# Three-axis bench stage

**What and for whom**
- An XYZ linear stage, sold without motors, that moves a tool front to back, across, and up and down.
- For small machine builders and test labs, who add their own servos, controls and tool.
- Sold through automation dealers, who stock one version and support it with hand tools.

**Must do**
- Travel: at least 150 mm front to back, 160 mm across, 160 mm vertically.
- Payload: 10 kg, up to 100 mm in front of the tool face, accelerated at 3 m/s².
- Speed at 3,000 rpm: at least 400 mm/s horizontally, 200 mm/s vertically.
- Return to a taught point within 0.05 mm.
- Bear the servos' rated torque anywhere in the travel.
- Survive an overrun at full speed without repair.

**Must fit**
- Base within 500 x 600 mm, height within 550 mm, without motors. The tool may reach past the front edge.
- At most 40 kg without motors, so that two people can place it.
- Bench: M8 screws, fitted from above.
- Servos: 400 W, 60 mm frame, 50 mm pilot, four M5 on a 70 mm circle, 14 x 30 mm shaft with a 5 mm key; 1.27 N m rated, 3.8 N m peak.
- Customers' limit sensors, held by M3 screws, without drilling.

**Use**
- Dry indoor bench with light dust, one shift a day.
- Greased without taking a drive apart.

**Business**
- 200 a year, at a factory cost of at most 1,100 euros.
- We machine aluminium, and we don't grind.
- New tooling pays only if our single-axis modules can share it.
- One fitter builds each stage and has no time to align axes with gauges.

## Design

**1. What the servo can do to the stage**

The payload asks little. With a tool slider of about 2 kg, Z needs 12 kg × (9.8 + 3) = 154 N. X moves about 32 kg with the payload and two servos, and 32 × 3 = 96 N. The servos can push much harder, so they size the structure.

A toothed belt on a pulley of 60 mm a turn would give 2π × 1.27 / 0.06 = 133 N. That is too little for Z without a gearbox. All three axes get 16 mm ball screws, driven directly, so that they share bearings and couplings.

- X and Y have a 10 mm lead: 500 mm/s at 3,000 rpm. A 5 mm lead would give 250 mm/s and miss the target.
- Z has a 5 mm lead: 250 mm/s, and half the holding torque of a 10 mm lead.
- At 90% efficiency, rated thrust is 2π × 1.27 × 0.9 / lead: 720 N on X and Y, 1,440 N on Z.

**2. Two base modules, one of them driven**

With one central rail, Z thrust 90 mm off centre would twist it with 1,440 × 0.09 = 130 N m. The module would also lie under the column. Two modules 400 mm apart take that twist as 324 N more on one and 324 N less on the other, and the column can hang between them.

The spacing follows from the 120 mm column, its 180 mm travel and the 85 mm module: 385 mm, plus 7.5 mm clearance at each end.

The cost aim settles the drive. A second one would add a screw, nut, bearings and coupling, and a fourth servo for the customer. The second module is therefore only a guide, and its bearing seats stay as stops and cover supports.

The price is racking. With the tool at the far end, X thrust acts on a 290 mm lever. The two carriages share this, each with blocks 57.2 mm apart: 720 × 290 / 2 / 57.2 = 1.8 kN sideways per block. Four M5 grip a block with about 4 × 5.5 kN × 0.2 = 4.4 kN. The rail's M4 screws are weaker: at 2 N m each clamps with 2.5 kN and grips with 2.5 × 0.2 = 0.5 kN, and they stand 60 mm apart. A block that pushes the rail away from its datum flank can shift it.

**3. A column that stays within 550 mm**

Z could be hung by its slider, so that its whole body moves. But a 447 mm module with 160 mm of stroke needs 607 mm of height. Z's body is therefore fixed to the Y slider, and only the tool slider moves. The top stays at 498 mm.

**4. Guides for a tool that hangs out in front**

The tool face is 158 mm ahead of the X carriages' middle. With the column 90 mm off centre, the nearer module takes 72.5% of Z thrust. A block there bears 0.725 × (1,440 × 158 / 57.2 + 720) = 3.4 kN, or about 3.6 kN with the column's weight. The long 15 mm blocks have a static rating of 16.2 kN.

Y and Z have two rails, 75 mm apart. On Y, rated Z thrust acts 133 mm from the rails and loads each block with 1,440 × 133 / (2 × 75) = 1.3 kN. A single rail would take it all as twist.

**5. Travel between buffers**

- X: 281 mm between seats, less a 92 mm carriage, a 10 mm nut flange and two 7 mm buffers, leaves 165 mm.
- Y and Z: 322 mm, less a 118 mm slider and the same 24 mm, leaves 180 mm. They share slider, rails and seats.

Polyurethane rings, 28 x 18 x 9 mm, surround the screws. They are estimated to take 12 J before metal meets, against 11 J in an overrun. On X the ring is 32 mm above the seat's feet, so the front seat is 16 mm thick, flush with the body, and backed by the end plate.

**6. Squareness without gauges**

- The base plate's four dowel holes are reamed in one set-up. At its motor end each module has a round hole; 360 mm away it has a slot, so small length errors don't matter.
- Each rail is pressed against one flank of a seat 0.2 mm wider than itself.
- Dowels locate the bearing seats, motor plates, bracket feet and adapter.
- The nut floats by 0.3 mm in its bore until its flange is tightened.

**7. Profiles where the section is constant, plate elsewhere**

Bodies, covers, carriages and sliders are extruded 6063-T6, then sawn and machined. Two hundred stages alone would hardly pay for the dies; the single-axis modules share them. Y and Z use one body section and one cover section.

The seats and the thicker plates are milled 6061-T6. A steel base plate of 445 x 540 x 15 mm would weigh 28 kg against 9.6 kg, and break the mass limit.

Each bracket is a 12 mm foot, a 10 mm upright and a 10 mm rib. Cut from one block, over three quarters of the metal would become chips. Six M5 tie rib to upright with 6 × 5.5 × 0.2 = 6.6 kN of grip; rated Z thrust is estimated to ask 4.2 kN.

**8. Bought parts**

- Rolled C7 screws with preloaded nuts and machined ends, since we don't grind.
- A back-to-back pair of 7001 bearings holds each screw endwise. A 6000 bearing slides in its seat at the other end and lets the screw grow.
- 40 mm jaw couplings, rated 17 N m against 3.8 N m peak.
- Rails, blocks, locknuts, dowels and screws.

There are no cables or hoses. Each body has T-slots for M3 nuts. Customers add cable chains and their brackets.

**Making**

- Saw and mill the bodies; cut rail seats and bearing lands in one set-up.
- Bore each motor plate's pilot with its dowel holes, which centres the servo on the screw.
- Mill the carriage's and slider's block seats first and set the rest from them.
- Laser cut the three thin X end plates, then drill them.
- Anodise all our own aluminium parts except the base plate, with the fits masked.

**Assembly**

1. Dowel and screw the X bodies to the base plate. Slide steel nut bars into the backs of the Y and Z bodies. Fit rails and blocks.
2. Build each drive on the bench: screw, nut, carriage, seats, bearings and coupling. Lower it onto the blocks and into the dowel holes.
3. Fit motor plates, end plates and covers.
4. Dowel the brackets to the carriages. Set Y on the feet and screw it from behind.
5. Screw the adapter to the Y slider, then Z to the adapter. The adapter is 200 mm tall, so its outer screws stay in reach above and below Y.

**Service**

- The X blocks and nut are greased through the side gaps. On Y and Z, four screws free the cover, which slides out.
- Bolt the base to the bench before fitting the servos.

**Check against the brief**

- Travel: met, 165 x 180 x 180 mm.
- Payload: met by calculation. Z has 1,440 N for 154 N, and the payload's tipping moment at the X carriages is about a seventh of that from rated Z thrust.
- Speed: met, 500 and 250 mm/s.
- Return within 0.05 mm: to be tested.
- Rated torque anywhere: missed at the X and Y rail screws. X's face 1.8 kN sideways and over 3 kN of lift at a block. Y's face 720 × 175 / (2 × 59) = 1.1 kN sideways at a block, with the tool slider at its top. Before release the rails need clamping against their datum flanks, and stronger or closer screws. The guides, block joints and ribs have margin; the whole is to be tested.
- Overrun: to be tested. Afterwards the bracket screws and the column's lean need checking. A stall at peak torque can put 10.7 kN on an X block and 5.5 kN sideways against its 4.4 kN grip, so squareness needs checking too. All three of the customer's drives must be limited to the rated 1.27 N m, which holds these loads to 3.6 and 1.8 kN, still too much for the present rail screws; the payload's 3 m/s² needs far less.
- Size: met, 445 x 540 x 498 mm. At the front of its travel the tool face is 47 mm past the base.
- Mass: estimated at 30 to 34 kg, to be weighed.
- Bench screws: met, sixteen M8 holes.
- Servo face: met on all three axes.
- Sensors: met. M3 nuts enter the T-slots through notches in the end plates, which would otherwise have to come off. The notches are 5.5 mm deep against the slots' 4.2 mm, so that their rounded corners don't catch a nut. Sliders and X carriages have M3 threads for a flag. The X carriages have them on both sides, so that either module can carry its sensors on the outside, clear of the column.
- Light dust: to be tested. Blocks and nuts have wipers, but the side gaps stay open.
- One shift a day: to be tested.
- Greasing: met.
- Cost: not costed; parts and work must be priced against the 1,100 euros before release. The single X drive, rolled screws, shared profiles and common Y and Z parts serve it.
- 200 a year, no grinding, shared tooling: met by the choice of processes and bought parts.
- Assembly without gauges: dowels and datum flanks replace the aligning, but it isn't shown that the two X rails come out parallel enough. Each slip-fit dowel alone has about 0.02 mm of play, so the tolerances must first be added up against the guide maker's limit.

Another trade-off reaches the customer: ball screws don't hold a load. The Z servo must have a spring-applied brake; payload and slider ask (12 × 9.8) × 5 / 2π = 94 N mm of it.

design.py (build123d, millimetres) builds the pieces and their assembly, and ends with product, the parts list, where each made piece names the folder of its shop programs. Its other words: bodies: what moves as one, the first standing still; joins: how the copies of a body hold; joints: a tree, each at 0 in the pose drawn; flexible: thin and springy; stops: copies that meet at the end of a range; couples: gears, screws, belts and cables; order: each copy with the way it comes from, and how far; show: about six seconds of the product at work; carries: the load of its use; yearly: how many are made in a year; spec: the ratings, loads, sizes and flows of such a product; tools: tool points with their payload; unit: two parts of one bought reducer or screw. Part 1 of 2:

FILE: design.py
"""XYZ ball-screw gantry: two 85 mm base modules, a 120 mm cross module and a 120 mm vertical module, sold without motors.

Module pieces are drawn with X across the module, Y up from its back and Z along the screw, away from the motor.
Sections are given as their right half: (x, y), or (x, y, corner radius).
"""
import math
from collections import defaultdict
from typing import NamedTuple

from build123d import *


PX, PY, PZ = (1, 0, 0), (0, 1, 0), (0, 0, 1)
NX, NY, NZ = (-1, 0, 0), (0, -1, 0), (0, 0, -1)
SIDES = (-1, 1)
ON_FLOOR = (Align.CENTER, Align.CENTER, Align.MIN)

# ---- Fasteners: class 8.8 or better, set with medium threadlocker; M4 at 2 N m, M5 at 5.5, M6 at 8, but at 4 in the nut bars
PITCH = {2: 0.4, 3: 0.5, 4: 0.7, 5: 0.8, 6: 1.0}
CLEARANCE = {2: 2.4, 4: 4.5, 5: 5.5, 6: 6.6, 8: 9}
HEAD_D = {2: 3.8, 4: 7, 5: 8.5, 6: 10}
HEAD_BORE = {2: 4.4, 4: 8, 5: 10, 6: 11, 8: 14}
KEY_FLATS = {2: 1.5, 4: 3, 5: 4, 6: 5}
SUNK_HEAD_D, COVER_SCREW_L, BEARING_SCREW_L = 8, 8, 12  # DIN 7991 M4
CROSS_HEAD_D, CROSS_W, CROSS_ARM, CROSS_DEPTH = 7.5, 4.4, 0.9, 2.4  # DIN 965 M4
BUTTON_D, BUTTON_H, NUT_SCREW_L = 9.5, 2.75, 20  # ISO 7380 M5
SET_SCREW_L, END_CAP_SCREW_L = 5, 10
DOWEL_D, DOWEL_L, DOWEL_DEPTH, DOWEL_OVERSIZE = 5, 12, 6.5, 0.008  # ISO 2338 m6
DOWEL_PRESS, DOWEL_SLIP = DOWEL_D - 0.02, DOWEL_D + 0.03  # each pin stays in one piece, and the other lifts off
NUT_BAR_W, NUT_BAR_T = 10, 5  # bright flat bar
LEAD_IN = 0.5
FLUTE_W, FLUTE_DEPTH, FLUTE_PITCH = 1.0, 0.4, 1.5  # the fine lines that run along the profiles

# ---- Servo face, 60 mm frame: pilot 50, four M5 on PCD 70, shaft 14 x 30 with a 5 mm key
PILOT_D, SERVO_PCD, SERVO_SHAFT_D, SERVO_KEY = 50, 70, 14, 5
PLATE_T = 12

# ---- Ball screw 16 with a DIN 69051 flanged nut
SCREW_D, GROOVE_W, GROOVE_DEPTH = 16, 3, 1.2
X_LEAD, Y_LEAD, Z_LEAD = 10, 10, 5
NUT_D, FLANGE_D, FLANGE_FLATS, FLANGE_T, NUT_PCD = 28, 48, 40, 10, 38
NUT_L = {5: 50, 10: 57}
NUT_BORE_DEPTH, SCREW_WAY_D = 48, 20
NUT_FLOAT = 0.3  # lets the nut find the screw's line before its flange is tightened
X_FLANGE_D, X_FLANGE_FLATS, X_NUT_PCD, X_NUT_ANGLE = 46, 30, 36, 35  # X takes a compact nut, whose flange passes over the guide block
JOURNAL_D, STUB_D, TAIL_D = 12, 10, 10
KEY_W, KEY_L, KEY_SUNK, HUB_KEYWAY = 3, 12, 1.8, {3: 1.4, 5: 2.3}  # DIN 6885

# ---- Bearings and what clamps them
THRUST_D, TAIL_BEARING_D, BEARING_W = 28, 26, 8  # 7001 pair, 6000
FIXED_SEAT_T, SUPPORT_SEAT_T, SHOULDER_D = 25, 15, 23.5
SUPPORT_DOWEL_Z = 10.5  # far back, so that a blow on the buffer bears on thick metal
CAP_W, CAP_T, CAP_CORNER, CAP_SPIGOT, CAP_PCD = 40, 5, 3, 4.5, 40
CAP_GAP = 0.5  # under the flange, so that the screws always squeeze the outer rings
SPIGOT_PLAY, SLIP_PLAY, KEEL_PLAY = 0.1, 0.04, 0.5
SPACER_D, SPACER_L, SPACER_BORE = 16, 3, 12.1
LOCKNUT_D, LOCKNUT_FLATS, LOCKNUT_T = 22, 19, 7
TAIL_BEARING_AT, TAIL_FLOAT, TAIL_L = 5, 1, 10.5
CIRCLIP_GROOVE_D, CIRCLIP_T = 9.6, 1  # DIN 471, 10 mm

# ---- Jaw coupling, size 19 compact: 40 x 50
COUPLING_D, HUB_L, HUBS_APART, JAW_GAP, SPIDER_HUB_D, SPIDER_BORE = 40, 17, 16, 2, 23, 18

# ---- Places along the screw, from the fixed seat's face on the motor side
CAP_AT = -CAP_GAP
BEARINGS_AT = CAP_AT + CAP_SPIGOT
SHOULDER_AT = BEARINGS_AT + 2 * BEARING_W
SPACER_AT = BEARINGS_AT - SPACER_L
LOCKNUT_AT = SPACER_AT - LOCKNUT_T
STUB_ROOT_AT = LOCKNUT_AT - LEAD_IN
STUB_END_AT = STUB_ROOT_AT - HUB_L
COUPLING_AT = STUB_END_AT - HUBS_APART - HUB_L

RING_D, RING_BORE, RING_PROUD, RING_SUNK = 28, 18, 7, 2
PIN_D, PIN_PROUD, PIN_SUNK, PIN_Y = 9, RING_PROUD + FLANGE_T, 2.5, 39

# ---- Profile rail guide, size 15 low, with long blocks: C 7.8 kN, C0 16.2 kN
RAIL_W, RAIL_H, RAIL_PITCH, RAIL_HEAD_D, RAIL_HEAD_DEPTH = 15, 12.5, 60, 7.5, 5.3
GUIDE_H, BLOCK_W, BLOCK_LIFT, BLOCK_HOLES = 24, 34, 4.5, 26
BLOCK_L, END_CAP_L = 40, 8.4
FLANGED_W, FLANGED_T, FLANGED_HOLES = 52, 7.5, 41
BLOCK_THREAD, END_CAP_SCREW = 6.5, (12.5, 12)
NIPPLE_Y, NIPPLE_THREAD, NIPPLE_H, NUT_NIPPLE_ANGLE = 18.5, 4, 3, 67.5
ELBOW_W, ELBOW_L, SPOUT_D, SPOUT_AT, SPOUT_L, SPOUT_ANGLE = 6, 7, 4.5, 4.5, 6, 30

# ---- Rail seats, and the lands and dowel holes under the bearing seats, cut in one set-up
SEAT_ROOM = 0.2  # a rail or X block is pressed against its seat's -X flank, the datum; all the room lies at the other flank
RECESS_W, RECESS_DEPTH, LAND_DEPTH, RECESS_OVERRUN, CORNER_R = RAIL_W + SEAT_ROOM, 1, 0.5, 5, 4.5

# ---- Sensor slot for M3 nuts
SLOT_MOUTH, SLOT_LIP, SLOT_W, SLOT_DEPTH = 3.2, 1.6, 6, 4.2

# ---- Base plate
BASE_X, BASE_Y, BASE_T, BASE_CORNER = 445, 540, 15, 1
BASE_SHIFT = 2.5  # its middle lies behind the modules', which leaves the rear bench holes clear of the motor plate
BENCH_EDGE, BENCH_SUNK, BENCH_ALONG_X, BENCH_ALONG_Y = 15, 10, (-172, -55, 55, 172), (-170, -50, 50, 170)
MODULE_SPACING = 400

# ---- 85 mm base modules
X_W, X_LIP, X_H, X_AXIS, X_BODY_L, X_END_T = 85, 43, 71, 47.5, 376, 4
X_FLOOR, X_LEDGE, X_CHANNEL = 8.4, 16, 18  # the floor keeps the rail screws' tips off the base plate
X_SLOT_Y, X_COVER_W, X_COVER_T, X_COVER_LIP, X_MOTOR_PLATE_H = 19, 60, 2.5, 5, 77.5
X_COVER_PLAY = 0.5  # at each sawn end, so that the cover drops in between the plates
X_FIXED_AT, X_SUPPORT_AT, X_SUPPORT_BOLT_Z, X_COVER_SCREW_Z = 66, 372, 6.5, 5
X_SEAT_W, X_SEAT_SHOULDER, X_SEAT_CROWN, X_BOLT_X = 68, 52.5, 40, 28.5
X_LAND_X, X_LAND_W, X_SEAT_HEEL, X_SEAT_DOWEL_X = 25, 17, 1.5, 22
ARCH_W, POCKET_W, POCKET_DEPTH, POCKET_R = 18, 40, 9, 3.2  # room under the bearing for rail, nipple and end cap
X_RAIL_AT, X_RAIL_L, X_RAIL_FIRST, X_RAIL_SCREWS = 81, 290, 25, 5
X_MOUNTS, X_BASE_DOWELS, X_PLATE_DOWEL = (-150, -50, 50, 150), (-180, 180), (24, 8)
DOWEL_SLOT_L, DOWEL_SLOT_PILOT = 6, 4.8  # for the far base dowel
X_PORTS = ((38.5, 6.5), (38.5, 37.5))
CARRIAGE_L, CARRIAGE_TOP, WING_X, WING_SCREW_Z = 92, 73, 37, 34
CARRIAGE_SOLE, CARRIAGE_DECK, CARRIAGE_CROWN, X_BLOCK_Z, X_FLAG_Y = 33.5, 61, (15.5, 65), 28.6, 52
BLOCK_GROOVE_W, BLOCK_GROOVE_DEPTH = FLANGED_W + SEAT_ROOM, 3  # its datum flank squares the carriage
COVER_SCREW_X, SEAT_SCREW_PITCH, COVER_GAP, PLATE_LIFT = 10, 12.5, 1, 0.5

# ---- 120 mm modules
W, LIP, H, AXIS, Y_L, Z_L = 120, 52, 72, 35, 500, 447
FLOOR, DECK, CHANNEL = 8, 27, 22.5
BACK_SLOT_X, BACK_SLOT_LIP, BACK_SLOT_W, BACK_SLOT_DEPTH = 24, 3, 10.5, 9.5  # for the nut bars
SLOT_Y, COVER_W, COVER_FLAT, COVER_T, COVER_EDGE = 25, 96, 70, 3, 61.5
COVER_BREAK = 0.3  # round both ends, which lie open to the hand
FLUTES_AT, FLUTES = 39.5, 5
BEVEL_W, BEVEL_H = 3, 9  # along the back corners
FIXED_AT, SUPPORT_AT = 72, 419
Y_SHIFT = -3  # of Y's seats and rails: it centres the column's travel between the base modules
SEAT_W, SEAT_SHOULDER, SEAT_TOP = 90, 49, 56
LAND_X, LAND_W, SEAT_DOWEL_X, PLATE_DOWEL = 34, 26, 31, (48, 22)
RAIL_X, RAIL_AT, RAIL_L, RAIL_FIRST, RAIL_SCREWS = 37.5, 103, 300, 37, 5
PORTS = ((38, 6.5), (53, 17))
NOTCH_W, NOTCH_DEPTH, NOTCH_R = 6.5, 5.5, 2  # deeper than the sensor slot, so that the rounded corners don't catch a nut
SLIDER_W, SLIDER_L, SLIDER_TOP, BLOCK_Z = 118, 118, 78, 29.5
PAD_X, PAD_H = 44, 1  # the tool face: a raised, milled pad along each edge
SLIDER_KEEL, SLIDER_SOLE, CHAMBER_TOP = 20, 55, 18.5
DATUM_X, DATUM_H = RAIL_X - BLOCK_W / 2, 5  # the shoulder that one rail's blocks are pressed against
TOOL_X, TOOL_Z, FLAG_Y, FLAG_PITCH = 52.5, (-52, -25.5, 25.5, 52), 64, 15

# ---- Brackets and adapter
BRACKET_W, FOOT_T, FOOT_REAR, UPRIGHT_AT, UPRIGHT_T = 100, 12, 59, 8, 10
RIB_T, RIB_TOP, RIB_BASE, RIB_TOE = 10, 8, 40, 10
ADAPTER_L, ADAPTER_T = 200, 10
UPRIGHT_SCREW_Y, UPRIGHT_DOWEL_Y, RIB_SCREW_X = 32, 44, 25
RIB_FIRST, RIB_PITCH, RIB_SCREWS = 12, 14, 6  # their grip keeps the rib from sliding along the upright
ADAPTER_SCREW_Z, ADAPTER_DOWEL_Z = (-90, -70, 70, 90), (-80, 80)

# ---- Pose: each carriage's middle, from its module's motor face
X_POSE, Y_POSE, Z_POSE, Z_TOP = 180, 249, 245, 498

# ---- Worked out
X_FACE = X_BODY_L / 2 + PLATE_T
PLATE_SIDE = W / 2 - PLATE_LIFT  # the wide plates stay inside the body's back and sides, so that brackets and adapter bear on the body alone
X_SUPPORT_T = PLATE_T + X_BODY_L - X_SUPPORT_AT  # the end plate backs this tall seat against a blow on its buffers
DOWEL_SLOT_AT, DOWEL_HOLE_AT = (X_FACE - x for x in X_BASE_DOWELS)
GROOVE_FLANKS = (-FLANGED_W / 2, BLOCK_GROOVE_W - FLANGED_W / 2)
X_RAIL_SEAT, RAIL_SEAT = X_FLOOR - RECESS_DEPTH, DECK - RECESS_DEPTH
X_LAND, LAND = X_LEDGE - LAND_DEPTH, DECK - LAND_DEPTH
X_BLOCK_TOP, BLOCK_TOP = X_RAIL_SEAT + GUIDE_H, RAIL_SEAT + GUIDE_H
X_UNDER_COVER, UNDER_COVER = X_H - X_COVER_T, H - COVER_T
CARRIAGE_BOTTOM, ARCH_TOP = X_BLOCK_TOP - BLOCK_GROOVE_DEPTH, X_BLOCK_TOP
Y_BODY_L, Z_BODY_L = Y_L - 2 * PLATE_T, Z_L - 2 * PLATE_T
BRIDGE_X = X_FACE - X_POSE
Y_BACK = BRIDGE_X + UPRIGHT_AT
Y_HEIGHT = BASE_T + CARRIAGE_TOP + FOOT_T + W / 2
COLUMN_Y = Y_L / 2 - Y_POSE
Z_BACK = Y_BACK - SLIDER_TOP - ADAPTER_T
ADAPTER_AT = Z_TOP - Y_HEIGHT
# Each nut bar lies flush with an end of its body, which brings its threads under their screws.
Y_BAR_AT = [(Y_L + side * MODULE_SPACING) / 2 for side in SIDES]
Y_BAR_L, Z_BAR_L = Y_BODY_L - MODULE_SPACING, 2 * (Z_L - PLATE_T - ADAPTER_AT)


# ================================================================ Sections
def whole(half, left=None):
    """An outline from its right half; symmetric, unless the left half is given too."""
    return [*half, *[(-x, *rest) for x, *rest in reversed(left or half) if x]]


def flipped(outline):
    return [(-x, *rest) for x, *rest in reversed(outline)]


def rectangle(x0, x1, y0, y1, radius=0):
    return [(x0, y0, radius), (x1, y0, radius), (x1, y1, radius), (x0, y1, radius)]


def side_flutes(x, *heights):
    return [p for y in heights for p in ((x, y - FLUTE_W / 2), (x - FLUTE_DEPTH, y), (x, y + FLUTE_W / 2))]


def top_flutes(y, *places):
    return [p for x in places for p in ((x + FLUTE_W / 2, y), (x, y - FLUTE_DEPTH), (x - FLUTE_W / 2, y)) if p[0] >= 0]


def t_slot(mouth, lip, width, depth):
    """(along the face, into the metal)"""
    half = [(mouth / 2, 0), (mouth / 2, lip), (width / 2, lip), (width / 2, depth)]
    return [(-a, b) for a, b in half] + half[::-1]


def sensor_slot(x, y):
    return [(x - into, y + along) for along, into in t_slot(SLOT_MOUTH, SLOT_LIP, SLOT_W, SLOT_DEPTH)]


BACK_CORNER = [(W / 2 - BEVEL_W, 0), (W / 2, BEVEL_H)]
BODY = whole([
    *[(BACK_SLOT_X + along, into) for along, into in t_slot(CLEARANCE[6], BACK_SLOT_LIP, BACK_SLOT_W, BACK_SLOT_DEPTH)],
    *BACK_CORNER, *sensor_slot(W / 2, SLOT_Y), *side_flutes(W / 2, *[FLUTES_AT + k * FLUTE_PITCH for k in range(FLUTES)]), (W / 2, LIP - 1), (W / 2 - 1, LIP),
    (56, LIP), (56, 30), (54.5, 30), (51.5, DECK), (CHANNEL + CORNER_R, DECK), (CHANNEL, DECK - CORNER_R), (CHANNEL, 17), (11, FLOOR)])
CHAMBER = [(22, 12.5), (43, 12.5), (43, 4), (54, 4), (56, 7), (56, 12), (48, 12), (48, 15), (44, CHAMBER_TOP), (28, CHAMBER_TOP)]
BODY_CHAMBERS = [CHAMBER, flipped(CHAMBER)]
ROOF = [(COVER_W / 2, COVER_EDGE), (COVER_FLAT / 2 - 1, UNDER_COVER)]
COVER_TOP = [(COVER_W / 2, COVER_EDGE + 2.5), (COVER_FLAT / 2, H)]
COVER = whole([*ROOF[::-1], *COVER_TOP, *top_flutes(H, 32)])
PLATE_BACK = [(W / 2 - BEVEL_W * (1 - PLATE_LIFT / BEVEL_H), PLATE_LIFT), (PLATE_SIDE, BEVEL_H * (1 - PLATE_LIFT / BEVEL_W))]
PLATE_TOP = [(PLATE_SIDE, LIP, 1), (COVER_W / 2, LIP, CORNER_R), *ROOF]
MOTOR_PLATE = whole([*PLATE_BACK, *PLATE_TOP])
END_PLATE = whole([
    *PLATE_BACK, (PLATE_SIDE, SLOT_Y - NOTCH_W / 2), (W / 2 - NOTCH_DEPTH, SLOT_Y - NOTCH_W / 2, NOTCH_R),
    (W / 2 - NOTCH_DEPTH, SLOT_Y + NOTCH_W / 2, NOTCH_R), (PLATE_SIDE, SLOT_Y + NOTCH_W / 2), *PLATE_TOP])
SEAT = whole([
    (10.5, FLOOR + 1), (CHANNEL - KEEL_PLAY, 18), (CHANNEL - KEEL_PLAY, LAND, CORNER_R), (SEAT_W / 2, LAND),
    (SEAT_W / 2, SEAT_SHOULDER), (27, SEAT_SHOULDER, CORNER_R), (CAP_W / 2, SEAT_TOP)])
COVER_WAY = whole([
    (COVER_FLAT / 2 - 1.5, UNDER_COVER - COVER_GAP), (COVER_W / 2 + COVER_GAP, 59.5),
    (COVER_W / 2 + COVER_GAP, 64.5), (COVER_FLAT / 2 + 0.5, H + COVER_GAP)])


def slider_section(stock=0):
    """stock: what the extrusion carries on the block seats, the datum shoulder and the pads."""
    seat, top, roof = BLOCK_TOP - stock, SLIDER_TOP + stock, SLIDER_TOP - PAD_H
    keel = [(9, 11), (SLIDER_KEEL, 20)]
    datum = [(SLIDER_KEEL, BLOCK_TOP - DATUM_H - 1), (DATUM_X + stock, BLOCK_TOP - DATUM_H + 2 * stock), (DATUM_X + stock, seat)]
    wing = [(SLIDER_SOLE, seat), (SLIDER_SOLE, LIP + 2), (SLIDER_W / 2, LIP + 2), *side_flutes(SLIDER_W / 2, 68, 70.5, 73),
            (SLIDER_W / 2, top), (PAD_X, top), (PAD_X, roof), *top_flutes(roof, 38.5, 0)]
    return whole([*keel, (SLIDER_KEEL, seat), *wing], [*keel, *datum, *wing])


X_BODY = whole([
    (X_W / 2, 0), *sensor_slot(X_W / 2, X_SLOT_Y), (X_W / 2, 24), (X_W / 2 - 0.8, 25), (X_W / 2 - 0.8, 31), (X_W / 2, 32), (X_W / 2, X_LIP),
    (37, X_LIP), (34.5, 40.5), (34.5, 34.5), (38, 31), (38, 26), (36, 24), (36, X_LEDGE),
    (X_CHANNEL, X_LEDGE), (X_CHANNEL, X_FLOOR)])
X_ROOF = [(X_COVER_W / 2, X_H - 1.5), (X_COVER_W / 2 - 3, X_H)]
X_COVER = whole([(X_COVER_W / 2 - 3, X_UNDER_COVER), (X_COVER_W / 2 - 2, X_UNDER_COVER - 1),
                 (X_COVER_W / 2 - 2, X_H - X_COVER_LIP), (X_COVER_W / 2, X_H - X_COVER_LIP), *X_ROOF])
X_END_PLATE = whole([
    (X_W / 2, PLATE_LIFT, 1), (X_W / 2, X_SLOT_Y - NOTCH_W / 2), (X_W / 2 - NOTCH_DEPTH, X_SLOT_Y - NOTCH_W / 2, NOTCH_R),
    (X_W / 2 - NOTCH_DEPTH, X_SLOT_Y + NOTCH_W / 2, NOTCH_R), (X_W / 2, X_SLOT_Y + NOTCH_W / 2),
    (X_W / 2, X_LIP, 1), (X_COVER_W / 2, X_LIP, CORNER_R), *X_ROOF])
X_MOTOR_PLATE = rectangle(-X_W / 2, X_W / 2, PLATE_LIFT, X_MOTOR_PLATE_H, 1.5)
X_SEAT = whole([
    (ARCH_W / 2, ARCH_TOP, CORNER_R), (ARCH_W / 2, X_LAND),
    (X_SEAT_W / 2 - X_SEAT_HEEL, X_LAND), (X_SEAT_W / 2, X_LAND + X_SEAT_HEEL),
    (X_SEAT_W / 2, X_SEAT_SHOULDER), (X_SEAT_CROWN / 2 - 0.5, X_SEAT_SHOULDER, CORNER_R), (X_SEAT_CROWN / 2 - 0.5, X_UNDER_COVER)])
END_CAP_POCKET = rectangle(-POCKET_W / 2, POCKET_W / 2, X_FLOOR, ARCH_TOP, POCKET_R)


def carriage_section(stock=0):
    """stock: what the extrusion carries in the blocks' groove and on the wings."""
    wing, (crown_x, crown_y) = X_COVER_W / 2 + 1.5, CARRIAGE_CROWN
    flanks = [abs(x) - stock for x in GROOVE_FLANKS]
    datum_half, free_half = ([
        (flank, X_BLOCK_TOP - stock), (flank, CARRIAGE_BOTTOM + LEAD_IN), (flank + LEAD_IN, CARRIAGE_BOTTOM), (CARRIAGE_SOLE, CARRIAGE_BOTTOM),
        (CARRIAGE_SOLE, X_LIP + 1.5), (X_W / 2, X_LIP + 1.5), (X_W / 2, CARRIAGE_TOP + stock),
        (wing, CARRIAGE_TOP + stock), (wing, CARRIAGE_DECK), (crown_x, CARRIAGE_DECK), (crown_x, crown_y)] for flank in flanks)
    return whole(free_half, datum_half)


BASE = rectangle(-BASE_X / 2, BASE_X / 2, -BASE_Y / 2, BASE_Y / 2, BASE_CORNER)
FOOT = rectangle(-CARRIAGE_L / 2, FOOT_REAR, -BRACKET_W / 2, BRACKET_W / 2)
UPRIGHT = rectangle(-BRACKET_W / 2, BRACKET_W / 2, 0, W)
RIB = [(0, 0), (RIB_BASE, 0), (RIB_BASE, RIB_TOE), (RIB_TOP, W), (0, W)]
ADAPTER = rectangle(-W / 2, W / 2, -ADAPTER_L / 2, ADAPTER_L / 2)
NUT_BAR = rectangle(-NUT_BAR_W / 2, NUT_BAR_W / 2, -NUT_BAR_T / 2, NUT_BAR_T / 2)
CAP = whole([(CAP_W / 2 - CAP_CORNER, -CAP_W / 2), (CAP_W / 2, CAP_CORNER - CAP_W / 2), (CAP_W / 2, CAP_W / 2 - CAP_CORNER), (CAP_W / 2 - CAP_CORNER, CAP_W / 2)])


# ================================================================ Holes and recesses
class Holes(NamedTuple):
    """Like holes in one face: points are their mouths, out is the way that face looks."""
    kind: str  # drilled, tapped, reamed, jig reamed (to its floor), bored, milled, or chamfered: the far mouth of a reamed or bored hole
    points: list
    out: tuple
    d: float
    depth: float
    through: bool = False
    head_d: float = 0  # counterbore or, without a depth, countersink
    head_depth: float = 0

    @property
    def drill_depth(self):
        """A tap or reamer needs drilled room below it."""
        return self.depth + (0 if self.through else 2 * PITCH[self.d] if self.kind == "tapped" else 1 if self.kind == "reamed" else 0)

    @property
    def drill_d(self):
        return self.d - PITCH[self.d] if self.kind == "tapped" else round(self.d) - 0.2 if self.kind in ("reamed", "jig reamed", "chamfered") else self.d


class Recess(NamedTuple):
    """Like flats milled into a body, under pieces that begin at start: places are their middles across it."""
    top: float
    depth: float
    places: tuple
    width: float
    start: float
    length: float

    @property
    def span(self):
        return self.start - RECESS_OVERRUN, self.start + self.length + RECESS_OVERRUN


def counterbored(points, out, size, depth, head_d=0, head_depth=0):
    """Through holes that sink a cap screw's head."""
    return Holes("drilled", points, out, CLEARANCE[size], depth, True, head_d or HEAD_BORE[size], head_depth or size + 0.5)


def pressed_dowels(points, out):
    return Holes("reamed", points, out, DOWEL_PRESS, DOWEL_DEPTH)


def slip_dowels(points, out, through=0):
    """through: the metal's thickness, where they go right through it."""
    return Holes("reamed", points, out, DOWEL_SLIP, through or DOWEL_DEPTH, bool(through))


def far_lead_ins(h):
    """For a dowel or pilot that enters from the other face."""
    mouths = [tuple(Vector(p) - Vector(h.out) * h.depth) for p in h.points]
    return Holes("chamfered", mouths, tuple(-v for v in h.out), h.d, LEAD_IN, head_d=h.head_d or h.d + 2 * LEAD_IN)


def on_circle(pcd, y, z, angles=(45, 135, 225, 315)):
    return [(pcd / 2 * math.cos(math.radians(a)), y + pcd / 2 * math.sin(math.radians(a)), z) for a in angles]


def pairs(x, y, *places):
    return [(side * x, y, z) for side in SIDES for z in places]


def port_points(ports, z):
    return [p for x, y in ports for p in pairs(x, y, z)]


def end_holes(ports, dowel, length):
    """The motor plate's dowel holes are reamed in a jig that sits in the rail seats."""
    return {"motor end": Holes("tapped", port_points(ports, PLATE_T), NZ, 4, 10),
            "far end": Holes("tapped", port_points(ports, PLATE_T + length), PZ, 4, 10),
            "plate dowel holes": Holes("jig reamed", pairs(*dowel, PLATE_T), NZ, DOWEL_PRESS, DOWEL_DEPTH + 1)}


def servo_face(axis, dowel):
    """The pilot is bored with the dowel holes, which centre it on the screw."""
    pilot = Holes("bored", [(0, axis, PLATE_T)], PZ, PILOT_D, PLATE_T, True)
    return {"servo pilot": pilot, "pilot's mouth": far_lead_ins(pilot), "dowel holes": slip_dowels(pairs(*dowel, PLATE_T), PZ),
            "servo threads": Holes("tapped", on_circle(SERVO_PCD, axis, 0), NZ, 5, PLATE_T, True)}


def thrust_housing(axis):
    """The screw way is relieved, so that the shoulder bears on the outer ring only."""
    return {"screw way": Holes("drilled", [(0, axis, 0)], NZ, SCREW_WAY_D, FIXED_SEAT_T, True, SHOULDER_D, SHOULDER_AT + 0.5),
            "bearing seat": Holes("bored", [(0, axis, 0)], NZ, THRUST_D, SHOULDER_AT),
            "cap threads": Holes("tapped", on_circle(CAP_PCD, axis, 0), NZ, 4, 8),
            "ring seat": Holes("milled", [(0, axis, FIXED_SEAT_T)], PZ, RING_D + SPIGOT_PLAY, RING_SUNK)}


def tail_housing(axis, thickness):
    """The bearing slides in its bore; a web in front of it backs the buffer ring."""
    return {"screw way": Holes("drilled", [(0, axis, thickness)], PZ, SCREW_WAY_D, thickness, True),
            "bearing seat": Holes("bored", [(0, axis, thickness)], PZ, TAIL_BEARING_D, thickness - TAIL_BEARING_AT + TAIL_FLOAT),
            "ring seat": Holes("milled", [(0, axis, 0)], NZ, RING_D + SPIGOT_PLAY, RING_SUNK)}


def nut_housing(axis, length, pcd, angles, size, depth):
    return {"screw way": Holes("drilled", [(0, axis, length / 2)], PZ, SCREW_WAY_D, length, True),
            "nut seat": Holes("bored", [(0, axis, length / 2)], PZ, NUT_D + NUT_FLOAT, NUT_BORE_DEPTH),
            "nut threads": Holes("tapped", on_circle(pcd, axis, length / 2, angles), PZ, size, depth)}


def nut_bar_threads(places):
    """The set screw bears on the slot's floor and keeps the bar in its place."""
    return {"module threads": Holes("tapped", [(0, -NUT_BAR_T / 2, z) for z in places], NY, 6, NUT_BAR_T, True),
            "set screw thread": Holes("tapped", [(0, -NUT_BAR_T / 2, 0)], NY, 4, NUT_BAR_T, True)}


FIXED_BOLTS = [FIXED_SEAT_T / 2 + side * SEAT_SCREW_PITCH / 2 for side in SIDES]
NUT_ANGLES = (45, 90, 135, 225, 270, 315)
X_NUT_ANGLES = [middle + side * X_NUT_ANGLE for middle in (0, 180) for side in SIDES]
RAIL_HOLES = [RAIL_FIRST + k * RAIL_PITCH for k in range(RAIL_SCREWS)]
X_RAIL_HOLES = [X_RAIL_FIRST + k * RAIL_PITCH for k in range(X_RAIL_SCREWS)]
RIB_SCREW_Z = [RIB_FIRST + k * RIB_PITCH for k in range(RIB_SCREWS)]
BLOCK_PATTERN = [(a * BLOCK_HOLES / 2, b * BLOCK_HOLES / 2) for a in SIDES for b in SIDES]

X_RECESSES = {
    "rail seat": Recess(X_FLOOR, RECESS_DEPTH, (SEAT_ROOM / 2,), RECESS_W, X_RAIL_AT, X_RAIL_L),
    "fixed seat land": Recess(X_LEDGE, LAND_DEPTH, (-X_LAND_X, X_LAND_X), X_LAND_W, X_FIXED_AT, FIXED_SEAT_T),
    "support seat land": Recess(X_LEDGE, LAND_DEPTH, (-X_LAND_X, X_LAND_X), X_LAND_W, X_SUPPORT_AT, X_SUPPORT_T)}
RECESSES = {
    "rail seat": Recess(DECK, RECESS_DEPTH, (SEAT_ROOM / 2 - RAIL_X, SEAT_ROOM / 2 + RAIL_X), RECESS_W, RAIL_AT, RAIL_L),
    "fixed seat land": Recess(DECK, LAND_DEPTH, (-LAND_X, LAND_X), LAND_W, FIXED_AT, FIXED_SEAT_T),
    "support seat land": Recess(DECK, LAND_DEPTH, (-LAND_X, LAND_X), LAND_W, SUPPORT_AT, SUPPORT_SEAT_T)}
Y_RECESSES = {name: r._replace(start=r.start + Y_SHIFT) for name, r in RECESSES.items()}

BASE_HOLES = {
    "bench holes": counterbored([(side * (BASE_X / 2 - BENCH_EDGE), y, BASE_T) for side in SIDES for y in BENCH_ALONG_Y]
                                + [(x, side * (BASE_Y / 2 - BENCH_EDGE), BASE_T) for side in SIDES for x in BENCH_ALONG_X], PZ, 8, BASE_T, head_depth=BENCH_SUNK),
    "dowel holes": pressed_dowels([(x - BASE_SHIFT, side * MODULE_SPACING / 2, BASE_T) for side in SIDES for x in X_BASE_DOWELS], PZ),
    "module threads": Holes("tapped", [(x - BASE_SHIFT, a * MODULE_SPACING / 2 + b * X_BOLT_X, BASE_T) for a in SIDES for b in SIDES for x in X_MOUNTS], PZ, 6, BASE_T, True)}
X_BODY_HOLES = {
    "mounting holes": counterbored(pairs(X_BOLT_X, X_LEDGE, *[X_FACE - x for x in X_MOUNTS]), PY, 6, X_LEDGE),
    "base dowel hole": slip_dowels([(0, X_FLOOR, DOWEL_HOLE_AT)], PY, X_FLOOR),
    "base dowel slot": Holes("drilled", [(0, X_FLOOR, DOWEL_SLOT_AT)], PY, DOWEL_SLOT_PILOT, X_FLOOR, True, DOWEL_SLOT_L + 2 * LEAD_IN),
    "rail threads": Holes("tapped", [(0, X_RAIL_SEAT, X_RAIL_AT + z) for z in X_RAIL_HOLES], PY, 4, X_RAIL_SEAT, True),
    "seat threads": Holes("tapped", pairs(X_BOLT_X, X_LAND, *[X_FIXED_AT + z for z in FIXED_BOLTS], X_SUPPORT_AT + X_SUPPORT_BOLT_Z), PY, 5, 10.5),
    "seat dowel holes": slip_dowels(pairs(X_SEAT_DOWEL_X, X_LAND, X_FIXED_AT + FIXED_SEAT_T / 2, X_SUPPORT_AT + SUPPORT_DOWEL_Z), PY),
    **end_holes(X_PORTS, X_PLATE_DOWEL, X_BODY_L)}
X_BODY_HOLES["hole's lead-in"] = far_lead_ins(X_BODY_HOLES["base dowel hole"])
X_BODY_HOLES["slot's lead-in"] = far_lead_ins(X_BODY_HOLES["base dowel slot"])
X_COVER_HOLES = Holes("drilled", pairs(COVER_SCREW_X, X_H, X_FIXED_AT + FIXED_SEAT_T / 2, X_SUPPORT_AT + X_COVER_SCREW_Z), PY, CLEARANCE[4], X_COVER_T, True, CROSS_HEAD_D)
X_END_PLATE_HOLES = Holes("drilled", port_points(X_PORTS, X_END_T), PZ, CLEARANCE[4], X_END_T, True)
X_MOTOR_PLATE_HOLES = {**servo_face(X_AXIS, X_PLATE_DOWEL), "bolt holes": counterbored(port_points(X_PORTS, 0), NZ, 4, PLATE_T, 9)}  # they open into its sides
X_FIXED_SEAT_HOLES = {
    **thrust_housing(X_AXIS),
    "bolt holes": counterbored(pairs(X_BOLT_X, X_SEAT_SHOULDER, *FIXED_BOLTS), PY, 5, X_SEAT_SHOULDER - X_LAND, 9),
    "dowel holes": pressed_dowels(pairs(X_SEAT_DOWEL_X, X_LAND, FIXED_SEAT_T / 2), NY)}
X_SUPPORT_SEAT_HOLES = {
    **tail_housing(X_AXIS, X_SUPPORT_T),
    "pin seats": Holes("milled", pairs(X_BOLT_X, PIN_Y, 0), NZ, PIN_D + SPIGOT_PLAY, PIN_SUNK),
    "bolt holes": counterbored(pairs(X_BOLT_X, X_SEAT_SHOULDER, X_SUPPORT_BOLT_Z), PY, 5, X_SEAT_SHOULDER - X_LAND, 9),
    "dowel holes": pressed_dowels(pairs(X_SEAT_DOWEL_X, X_LAND, SUPPORT_DOWEL_Z), NY)}
CARRIAGE_HOLES = {
    **nut_housing(X_AXIS, CARRIAGE_L, X_NUT_PCD, X_NUT_ANGLES, 4, 10),
    "block holes": Holes("drilled", pairs(FLANGED_HOLES / 2, CARRIAGE_DECK, *[a * X_BLOCK_Z + b * BLOCK_HOLES / 2 for a in SIDES for b in SIDES]),
                         PY, CLEARANCE[5], CARRIAGE_DECK - X_BLOCK_TOP, True),
    "foot threads": Holes("tapped", pairs(WING_X, CARRIAGE_TOP, -WING_SCREW_Z, WING_SCREW_Z), PY, 5, 11),
    "dowel holes": pressed_dowels(pairs(WING_X, CARRIAGE_TOP, 0), PY),
    "left flag threads": Holes("tapped", [(-X_W / 2, X_FLAG_Y, side * FLAG_PITCH / 2) for side in SIDES], NX, 3, 6),
    "right flag threads": Holes("tapped", [(X_W / 2, X_FLAG_Y, side * FLAG_PITCH / 2) for side in SIDES], PX, 3, 6)}

DECK_HOLES = {
    "rail threads": Holes("tapped", pairs(RAIL_X, RAIL_SEAT, *[RAIL_AT + z for z in RAIL_HOLES]), PY, 4, RAIL_SEAT - CHAMBER_TOP, True),
    "seat threads": Holes("tapped", pairs(RAIL_X, LAND, *[FIXED_AT + z for z in FIXED_BOLTS], SUPPORT_AT + SUPPORT_SEAT_T / 2), PY, 5, LAND - CHAMBER_TOP, True),
    "seat dowel holes": slip_dowels(pairs(SEAT_DOWEL_X, LAND, FIXED_AT + FIXED_SEAT_T / 2, SUPPORT_AT + SUPPORT_DOWEL_Z), PY, LAND - CHAMBER_TOP)}
Y_DECK_HOLES = {name: h._replace(points=[(x, y, z + Y_SHIFT) for x, y, z in h.points]) for name, h in DECK_HOLES.items()}
Y_BODY_HOLES = {**Y_DECK_HOLES, **end_holes(PORTS, PLATE_DOWEL, Y_BODY_L)}
Z_BODY_HOLES = {**DECK_HOLES, **end_holes(PORTS, PLATE_DOWEL, Z_BODY_L),
                "adapter dowel holes": slip_dowels([(0, FLOOR, ADAPTER_AT + z) for z in ADAPTER_DOWEL_Z], PY, FLOOR)}
Z_BODY_HOLES["dowel lead-ins"] = far_lead_ins(Z_BODY_HOLES["adapter dowel holes"])
Y_BAR_HOLES, Z_BAR_HOLES = nut_bar_threads((-UPRIGHT_SCREW_Y, UPRIGHT_SCREW_Y)), nut_bar_threads(ADAPTER_SCREW_Z)
Y_COVER_HOLES, Z_COVER_HOLES = (
    Holes("drilled", pairs(COVER_SCREW_X, H, PLATE_T / 2, length - PLATE_T / 2), PY, CLEARANCE[4], COVER_T, True, SUNK_HEAD_D) for length in (Y_L, Z_L))
COVER_THREADS = Holes("tapped", pairs(COVER_SCREW_X, UNDER_COVER, PLATE_T / 2), PY, 4, 6.7)
X_FIXED_SEAT_HOLES["cover threads"] = COVER_THREADS._replace(points=pairs(COVER_SCREW_X, X_UNDER_COVER, FIXED_SEAT_T / 2))
X_SUPPORT_SEAT_HOLES["cover threads"] = COVER_THREADS._replace(points=pairs(COVER_SCREW_X, X_UNDER_COVER, X_COVER_SCREW_Z))
MOTOR_PLATE_HOLES = {**servo_face(AXIS, PLATE_DOWEL), "bolt holes": counterbored(port_points(PORTS, 0), NZ, 4, PLATE_T), "cover threads": COVER_THREADS}
END_PLATE_HOLES = {"bolt holes": counterbored(port_points(PORTS, PLATE_T), PZ, 4, PLATE_T), "cover threads": COVER_THREADS}
FIXED_SEAT_HOLES = {
    **thrust_housing(AXIS),
    "bolt holes": counterbored(pairs(RAIL_X, SEAT_SHOULDER, *FIXED_BOLTS), PY, 5, SEAT_SHOULDER - LAND),
    "dowel holes": pressed_dowels(pairs(SEAT_DOWEL_X, LAND, FIXED_SEAT_T / 2), NY)}
SUPPORT_SEAT_HOLES = {
    **tail_housing(AXIS, SUPPORT_SEAT_T),
    "bolt holes": counterbored(pairs(RAIL_X, SEAT_SHOULDER, SUPPORT_SEAT_T / 2), PY, 5, SEAT_SHOULDER - LAND),
    "dowel holes": pressed_dowels(pairs(SEAT_DOWEL_X, LAND, SUPPORT_DOWEL_Z), NY)}
SLIDER_HOLES = {
    **nut_housing(AXIS, SLIDER_L, NUT_PCD, NUT_ANGLES, 5, 11.5),
    "block holes": counterbored([(x + dx, y, z + dz) for x, y, z in pairs(RAIL_X, SLIDER_TOP, -BLOCK_Z, BLOCK_Z) for dx, dz in BLOCK_PATTERN],
                                PY, 4, SLIDER_TOP - BLOCK_TOP, 7.5, 23),
    "tool threads": Holes("tapped", pairs(TOOL_X, SLIDER_TOP, *TOOL_Z), PY, 6, 10),
    "dowel holes": pressed_dowels(pairs(TOOL_X, SLIDER_TOP, 0), PY),
    "flag threads": Holes("tapped", [(SLIDER_W / 2, FLAG_Y, side * FLAG_PITCH / 2) for side in SIDES], PX, 3, 6)}

FOOT_HOLES = {
    "carriage holes": counterbored([(a * WING_SCREW_Z, b * WING_X, FOOT_T) for a in SIDES for b in SIDES], PZ, 5, FOOT_T),
    "upright holes": counterbored([*[(UPRIGHT_AT + UPRIGHT_T / 2, side * UPRIGHT_SCREW_Y, 0) for side in SIDES],
                                   (UPRIGHT_AT + UPRIGHT_T + RIB_SCREW_X, 0, 0)], NZ, 5, FOOT_T),
    "carriage dowel holes": slip_dowels([(0, side * WING_X, FOOT_T) for side in SIDES], PZ, FOOT_T),
    "upright dowel holes": pressed_dowels([(UPRIGHT_AT + UPRIGHT_T / 2, side * UPRIGHT_DOWEL_Y, FOOT_T) for side in SIDES], PZ)}
FOOT_HOLES["dowel lead-ins"] = far_lead_ins(FOOT_HOLES["carriage dowel holes"])
UPRIGHT_HOLES = {
    "module holes": counterbored([(a * UPRIGHT_SCREW_Y, W / 2 + b * BACK_SLOT_X, UPRIGHT_T) for a in SIDES for b in SIDES], PZ, 6, UPRIGHT_T),
    "rib holes": counterbored([(0, z, 0) for z in RIB_SCREW_Z], NZ, 5, UPRIGHT_T),
    "foot threads": Holes("tapped", pairs(UPRIGHT_SCREW_Y, 0, UPRIGHT_T / 2), NY, 5, 11),
    "dowel holes": slip_dowels(pairs(UPRIGHT_DOWEL_Y, 0, UPRIGHT_T / 2), NY)}
RIB_HOLES = {
    "upright threads": Holes("tapped", [(0, z, RIB_T / 2) for z in RIB_SCREW_Z], NX, 5, 13),
    "foot thread": Holes("tapped", [(RIB_SCREW_X, 0, RIB_T / 2)], NY, 5, 11)}
ADAPTER_HOLES = {
    "slider holes": counterbored([(z, side * TOOL_X, ADAPTER_T) for side in SIDES for z in TOOL_Z], PZ, 6, ADAPTER_T),
    "slider dowel holes": slip_dowels([(0, side * TOOL_X, ADAPTER_T) for side in SIDES], PZ, ADAPTER_T),
    "module dowel holes": pressed_dowels([(0, z, ADAPTER_T) for z in ADAPTER_DOWEL_Z], PZ),
    "module holes": counterbored([(side * BACK_SLOT_X, z, 0) for side in SIDES for z in ADAPTER_SCREW_Z], NZ, 6, ADAPTER_T)}
ADAPTER_HOLES["dowel lead-ins"] = far_lead_ins(ADAPTER_HOLES["slider dowel holes"])
CAP_HOLES = {
    "locknut way": Holes("drilled", [(0, 0, CAP_SPIGOT)], PZ, SHOULDER_D, CAP_T + CAP_SPIGOT, True),
    "bolt holes": Holes("drilled", on_circle(CAP_PCD, 0, -CAP_T), NZ, CLEARANCE[4], CAP_T, True, SUNK_HEAD_D)}


def facing(out, point):
    """A place whose Z axis looks out of the face."""
    return Plane(origin=point, z_dir=out).location


def cut_holes(*groups):
    """Cuts the holes into the part that is being built."""
    for h in groups:
        with Locations(*[facing(h.out, p) * Pos(0, 0, -h.drill_depth) for p in h.points]):
            Cylinder(h.drill_d / 2, h.drill_depth, align=ON_FLOOR, mode=Mode.SUBTRACT)
        if h.drill_d < h.d or h.head_depth:
            d, depth = (h.head_d, h.head_depth) if h.head_depth else (h.d, h.depth)
            with Locations(*[facing(h.out, p) * Pos(0, 0, -depth) for p in h.points]):
                Cylinder(d / 2, depth, align=ON_FLOOR, mode=Mode.SUBTRACT)
        sink = LEAD_IN if h.kind in ("reamed", "jig reamed", "bored") else (h.head_d - h.d) / 2 if h.head_d and not h.head_depth else 0
        if sink:
            with Locations(*[facing(h.out, p) * Pos(0, 0, -sink) for p in h.points]):
                Cone(h.d / 2, h.d / 2 + sink, sink, align=ON_FLOOR, mode=Mode.SUBTRACT)


def section(outline, voids=(), z=0):
    """The sketch of an outline, with its corners rounded and its voids taken out."""
    with BuildSketch(Plane.XY.offset(z)) as sketch:
        Polygon(*[p[:2] for p in outline], align=None)
        for x, y, *radius in outline:
            if any(radius):
                fillet(sketch.vertices().sort_by_distance((x, y, 0))[0], *radius)
        for void in voids:
            Polygon(*void, align=None, mode=Mode.SUBTRACT)
    return sketch.sketch


def recess_outline(recess):
    start, end = recess.span
    with BuildSketch(Plane.XZ.offset(-recess.top)) as sketch:
        with Locations(*[(x, (start + end) / 2) for x in recess.places]):
            RectangleRounded(recess.width, end - start, CORNER_R)
    return sketch.sketch


# ================================================================ Made pieces
def plate(outline, thickness, holes):
    with BuildPart() as part:
        extrude(section(outline), thickness)
        cut_holes(*holes)
    return part.part


def make_base_plate():
    with BuildPart() as part:
        extrude(section(BASE), BASE_T)
        cut_holes(BASE_HOLES["bench holes"])
        chamfer(part.faces().sort_by(Axis.Z)[-1].edges(), LEAD_IN)
        cut_holes(BASE_HOLES["module threads"], BASE_HOLES["dowel holes"])
    return part.part


def module_body(outline, chambers, length, recesses, holes):
    with BuildPart() as part:
        extrude(section(outline, chambers, PLATE_T), length)
        for recess in recesses.values():
            extrude(recess_outline(recess), recess.depth, mode=Mode.SUBTRACT)
        cut_holes(*holes.values())
    return part.part


def make_x_body():
    """The dowel at the motor end places it on the base plate; the far one, in a slot along the module, only aims it."""
    body = module_body(X_BODY, [], X_BODY_L, X_RECESSES, X_BODY_HOLES)
    with BuildPart() as part:
        add(body)
        with BuildSketch(Plane.XZ):
            with Locations((0, DOWEL_SLOT_AT)):
                SlotOverall(DOWEL_SLOT_L, DOWEL_SLIP, rotation=90)
        extrude(amount=-X_FLOOR, mode=Mode.SUBTRACT)
    return part.part


def make_x_cover():
    with BuildPart() as part:
        extrude(section(X_COVER, z=PLATE_T + X_COVER_PLAY), X_BODY_L - 2 * X_COVER_PLAY)
        cut_holes(X_COVER_HOLES)
    return part.part


def make_x_end_plate():
    return plate(X_END_PLATE, X_END_T, [X_END_PLATE_HOLES])


def make_x_motor_plate():
    return plate(X_MOTOR_PLATE, PLATE_T, X_MOTOR_PLATE_HOLES.values())


def make_x_fixed_seat():
    with BuildPart() as part:
        extrude(section(X_SEAT), FIXED_SEAT_T)
        extrude(section(END_CAP_POCKET, z=FIXED_SEAT_T), -POCKET_DEPTH, mode=Mode.SUBTRACT)
        cut_holes(*X_FIXED_SEAT_HOLES.values())
    return part.part


def make_x_support_seat():
    return plate(X_SEAT, X_SUPPORT_T, X_SUPPORT_SEAT_HOLES.values())


def make_x_carriage():
    with BuildPart() as part:
        extrude(section(carriage_section(), z=-CARRIAGE_L / 2), CARRIAGE_L)
        cut_holes(*CARRIAGE_HOLES.values())
    return part.part


def make_y_body():
    return module_body(BODY, BODY_CHAMBERS, Y_BODY_L, Y_RECESSES, Y_BODY_HOLES)


def make_z_body():
    return module_body(BODY, BODY_CHAMBERS, Z_BODY_L, RECESSES, Z_BODY_HOLES)


def wide_cover(length, holes):
    with BuildPart() as part:
        extrude(section(COVER), length)
        chamfer(part.edges().filter_by(Plane.XY), COVER_BREAK)
        cut_holes(holes)
    return part.part


def make_y_cover():
    return wide_cover(Y_L, Y_COVER_HOLES)


def make_z_cover():
    return wide_cover(Z_L, Z_COVER_HOLES)


def make_motor_plate():
    return plate(MOTOR_PLATE, PLATE_T, MOTOR_PLATE_HOLES.values())


def make_end_plate():
    return plate(END_PLATE, PLATE_T, END_PLATE_HOLES.values())


def make_fixed_seat():
    return plate(SEAT, FIXED_SEAT_T, FIXED_SEAT_HOLES.values())


def make_support_seat():
    return plate(SEAT, SUPPORT_SEAT_T, SUPPORT_SEAT_HOLES.values())


def make_slider():
    """One extrusion: the cover runs through its closed slot, and its two pads are the tool face."""
    with BuildPart() as part:
        extrude(section(slider_section(), [COVER_WAY], -SLIDER_L / 2), SLIDER_L)
        cut_holes(*SLIDER_HOLES.values())
    return part.part


def make_bracket_foot():
    return plate(FOOT, FOOT_T, FOOT_HOLES.values())


def make_bracket_upright():
    return plate(UPRIGHT, UPRIGHT_T, UPRIGHT_HOLES.values())


def make_bracket_rib():
    return plate(RIB, RIB_T, RIB_HOLES.values())


def make_adapter_plate():
    return plate(ADAPTER, ADAPTER_T, ADAPTER_HOLES.values())


def nut_bar(length, holes):
    with BuildPart() as part:
        extrude(section(NUT_BAR), length / 2, both=True)
        cut_holes(*holes.values())
    return part.part


def make_y_nut_bar():
    return nut_bar(Y_BAR_L, Y_BAR_HOLES)


def make_z_nut_bar():
    return nut_bar(Z_BAR_L, Z_BAR_HOLES)


def make_bearing_cap():
    with BuildPart() as part:
        extrude(section(CAP), -CAP_T)
        Cylinder((THRUST_D - SPIGOT_PLAY) / 2, CAP_SPIGOT, align=ON_FLOOR)
        chamfer(part.edges().sort_by(Axis.Z)[-1], 0.3)
        cut_holes(*CAP_HOLES.values())
    return part.part


def ring(outside, bore, length, edge=0):
    with BuildPart() as part:
        with BuildSketch():
            Circle(outside / 2)
            if bore:
                Circle(bore / 2, mode=Mode.SUBTRACT)
        extrude(amount=length)
        if edge:
            chamfer(part.edges().filter_by(GeomType.CIRCLE), edge)
    return part.part


def make_spacer():
    return ring(SPACER_D, SPACER_BORE, SPACER_L, 0.3)


def make_buffer_ring():
    return ring(RING_D, RING_BORE, RING_PROUD + RING_SUNK)


def make_buffer_pin():
    return ring(PIN_D, 0, PIN_PROUD + PIN_SUNK)


# ================================================================ Bought pieces
def rail_section(play=0):
    x, waist = RAIL_W / 2 + play, 5.5 + play
    return whole([(x, 0), (x, 4), (waist, 6), (waist, 8 - play), (x, 10 - play), (x, RAIL_H - 1 + play), (x - 1, RAIL_H + play)])


def rail(length, holes):
    return plate(rail_section(), length, [counterbored([(0, RAIL_H, z) for z in holes], PY, 4, RAIL_H, RAIL_HEAD_D, RAIL_HEAD_DEPTH)])


def make_rail():
    return rail(RAIL_L, RAIL_HOLES)


def make_x_rail():
    return rail(X_RAIL_L, X_RAIL_HOLES)


BLOCK_THREADS = Holes("tapped", [(x, GUIDE_H, z) for x, z in BLOCK_PATTERN], PY, 4, BLOCK_THREAD)
FLANGED_THREADS = Holes("tapped", pairs(FLANGED_HOLES / 2, GUIDE_H, -BLOCK_HOLES / 2, BLOCK_HOLES / 2), PY, 5, FLANGED_T, True)
NIPPLE_PORT = Holes("tapped", [(0, NIPPLE_Y, END_CAP_L / 2)], PZ, 4, NIPPLE_THREAD + 1.5)
END_CAP_HOLES = counterbored(pairs(*END_CAP_SCREW, END_CAP_L / 2), PZ, 2, END_CAP_L)
END_CAP_THREADS = [Holes("tapped", pairs(*END_CAP_SCREW, end * BLOCK_L / 2), (0, 0, end), 2, 5) for end in SIDES]

def on_rail(outline, length, play, *holes):
    with BuildPart() as part:
        extrude(section(outline, [rail_section(play)], -length / 2), length)
        cut_holes(*holes)
    return part.part


def make_guide_block():
    return on_rail(rectangle(-BLOCK_W / 2, BLOCK_W / 2, BLOCK_LIFT, GUIDE_H), BLOCK_L, SLIP_PLAY, BLOCK_THREADS, *END_CAP_THREADS)


def make_x_guide_block():
    under = GUIDE_H - FLANGED_T
    outline = whole([(BLOCK_W / 2, BLOCK_LIFT), (BLOCK_W / 2, under), (FLANGED_W / 2, under), (FLANGED_W / 2, GUIDE_H)])
    return on_rail(outline, BLOCK_L, SLIP_PLAY, FLANGED_THREADS, *END_CAP_THREADS)


def make_block_end_cap():
    """Ball return and wiper."""
    return on_rail(rectangle(0.3 - BLOCK_W / 2, BLOCK_W / 2 - 0.3, BLOCK_LIFT, GUIDE_H - 0.5), END_CAP_L, 0.15, NIPPLE_PORT, END_CAP_HOLES)


def make_grease_nipple(d=4, flats=6):
    """Funnel type, for a pointed nozzle; its ball and spring are left out"""
    with BuildPart() as part:
        with BuildSketch():
            RegularPolygon(flats / 2, 6, major_radius=False)
        extrude(amount=NIPPLE_H)
        with BuildSketch():
            Circle(d / 2)
        extrude(amount=-NIPPLE_THREAD)
        with Locations((0, 0, NIPPLE_H - 1)):
            Cone(0.6, d / 2, 1, align=ON_FLOOR, mode=Mode.SUBTRACT)
    return part.part


def make_nut_nipple():
    return make_grease_nipple(6, 7)


def make_elbow_nipple():
    """Its funnel looks along X; its ball and spring are left out"""
    with BuildPart() as part:
        Box(ELBOW_W, ELBOW_W, ELBOW_L, align=ON_FLOOR)
        with BuildSketch():
            Circle(NIPPLE_PORT.d / 2)
        extrude(amount=-NIPPLE_THREAD)
        with Locations(facing(PX, (0, 0, SPOUT_AT))):
            Cylinder(SPOUT_D / 2, SPOUT_L, align=ON_FLOOR)
        with Locations(facing(PX, (SPOUT_L - 1, 0, SPOUT_AT))):
            Cone(0.6, SPOUT_D / 2 - 0.5, 1, align=ON_FLOOR, mode=Mode.SUBTRACT)
    return part.part


def ball_track(lead):
    """One turn of the screw: its cross-section, twisted through a lead."""
    span, radius = 180 * GROOVE_W / lead, SCREW_D / 2
    groove = [Vector(radius - GROOVE_DEPTH * (1 - (k / 4) ** 2), 0).rotate(Axis.Z, 180 + span * k / 4) for k in range(-4, 5)]
    with BuildSketch() as sketch:
        with BuildLine():
            Spline(*groove)
            ThreePointArc(groove[-1], (radius, 0), groove[0])
        make_face()
    return Solid.extrude_linear_with_rotation(sketch.face(), (0, 0, 0), (0, 0, lead), 360)


def ball_screw(lead, seats_apart):
    """Its origin lies in the fixed seat's face on the motor side."""
    tail_at = seats_apart + TAIL_BEARING_AT
    clip_at = tail_at + BEARING_W
    turns = (seats_apart - FIXED_SEAT_T) // lead
    track_end = FIXED_SEAT_T + turns * lead
    stub, journal, tail, shank, neck = STUB_D / 2, JOURNAL_D / 2, TAIL_D / 2, SCREW_D / 2 - GROOVE_DEPTH - 0.1, CIRCLIP_GROOVE_D / 2
    turn = ball_track(lead)
    track = [Pos(0, 0, FIXED_SEAT_T + k * lead) * turn for k in range(turns)]
    with BuildPart() as part:
        with BuildSketch(Plane.XZ):
            Polygon((0, STUB_END_AT), (stub - LEAD_IN, STUB_END_AT), (stub, STUB_END_AT + LEAD_IN), (stub, STUB_ROOT_AT), (journal - LEAD_IN, STUB_ROOT_AT),
                    (journal, STUB_ROOT_AT + LEAD_IN), (journal, SHOULDER_AT), (SCREW_D / 2, SHOULDER_AT), (SCREW_D / 2, FIXED_SEAT_T - 1.5),
                    (shank, FIXED_SEAT_T), (0, FIXED_SEAT_T), align=None)
            Polygon((0, track_end), (shank, track_end), (shank, tail_at), (tail, tail_at), (tail, clip_at), (neck, clip_at), (neck, clip_at + CIRCLIP_T + 0.1),
                    (tail, clip_at + CIRCLIP_T + 0.1), (tail, tail_at + TAIL_L - LEAD_IN), (tail - LEAD_IN, tail_at + TAIL_L), (0, tail_at + TAIL_L), align=None)
        revolve(axis=Axis.Z)
        with BuildSketch(Plane.YZ.offset(-stub)):
            with Locations((0, STUB_END_AT + HUB_L / 2)):
                SlotOverall(KEY_L, KEY_W, rotation=90)
        extrude(amount=KEY_SUNK, mode=Mode.SUBTRACT)
        add(track[0].fuse(*track[1:], glue=True))
    return part.part


def make_x_ball_screw():
    return ball_screw(X_LEAD, X_SUPPORT_AT - X_FIXED_AT)


def make_y_ball_screw():
    return ball_screw(Y_LEAD, SUPPORT_AT - FIXED_AT)


def make_z_ball_screw():
    return ball_screw(Z_LEAD, SUPPORT_AT - FIXED_AT)


def nut_port(flange_d, angle):
    return Holes("tapped", on_circle(flange_d, 0, FLANGE_T / 2, [angle]), tuple(Vector(PX).rotate(Axis.Z, angle)), 6, NIPPLE_THREAD + 2)


NUT_HOLES = {"bolt holes": Holes("drilled", on_circle(NUT_PCD, 0, FLANGE_T, NUT_ANGLES), PZ, CLEARANCE[5], FLANGE_T, True),
             "grease port": nut_port(FLANGE_D, NUT_NIPPLE_ANGLE)}
X_NUT_HOLES = {"bolt holes": counterbored(on_circle(X_NUT_PCD, 0, FLANGE_T, X_NUT_ANGLES), PZ, 4, FLANGE_T, 7.5),
               "grease port": nut_port(X_FLANGE_D, 180)}


def ball_nut(lead, width, height, holes):
    """Its origin lies in the flange's bearing face. The flange is a disc with two flats."""
    with BuildPart() as part:
        with BuildSketch():
            Circle(max(width, height) / 2)
            Rectangle(width + (width > height), height + (height > width), mode=Mode.INTERSECT)
        extrude(amount=FLANGE_T)
        with BuildSketch():
            Circle((NUT_D - SLIP_PLAY) / 2)
        extrude(amount=FLANGE_T - NUT_L[lead])
        chamfer(part.edges().sort_by(Axis.Z)[0], LEAD_IN)
        Hole(SCREW_D / 2 + SLIP_PLAY)
        cut_holes(*holes.values())
    return part.part


def make_x_ball_nut():
    return ball_nut(X_LEAD, X_FLANGE_D, X_FLANGE_FLATS, X_NUT_HOLES)


def make_ball_nut():
    return ball_nut(Y_LEAD, FLANGE_FLATS, FLANGE_D, NUT_HOLES)


def make_z_ball_nut():
    return ball_nut(Z_LEAD, FLANGE_FLATS, FLANGE_D, NUT_HOLES)


def make_fixed_bearing_inner():
    return ring(17.1, JOURNAL_D, BEARING_W, 0.3)


def make_fixed_bearing_outer():
    return ring(THRUST_D, 17.2, BEARING_W, 0.3)


def make_tail_bearing_inner():
    return ring(15.1, TAIL_D, BEARING_W, 0.3)


def make_tail_bearing_outer():
    return ring(TAIL_BEARING_D, 15.2, BEARING_W, 0.3)


def make_circlip():
    with BuildPart() as part:
        with BuildSketch():
            with Locations((0, -0.3)):
                Circle(6.3)
            with Locations((-2, 6), (2, 6)):
                Circle(1.3)
                Circle(0.6, mode=Mode.SUBTRACT)
            Circle(CIRCLIP_GROOVE_D / 2, mode=Mode.SUBTRACT)
            with Locations((0, 6)):
                Rectangle(1.6, 4, mode=Mode.SUBTRACT)
        extrude(amount=CIRCLIP_T)
    return part.part


LOCKNUT_SET = Holes("tapped", [(0, LOCKNUT_D / 2, LOCKNUT_T / 2)], PY, 4, (LOCKNUT_D - JOURNAL_D) / 2 + 0.5, True)
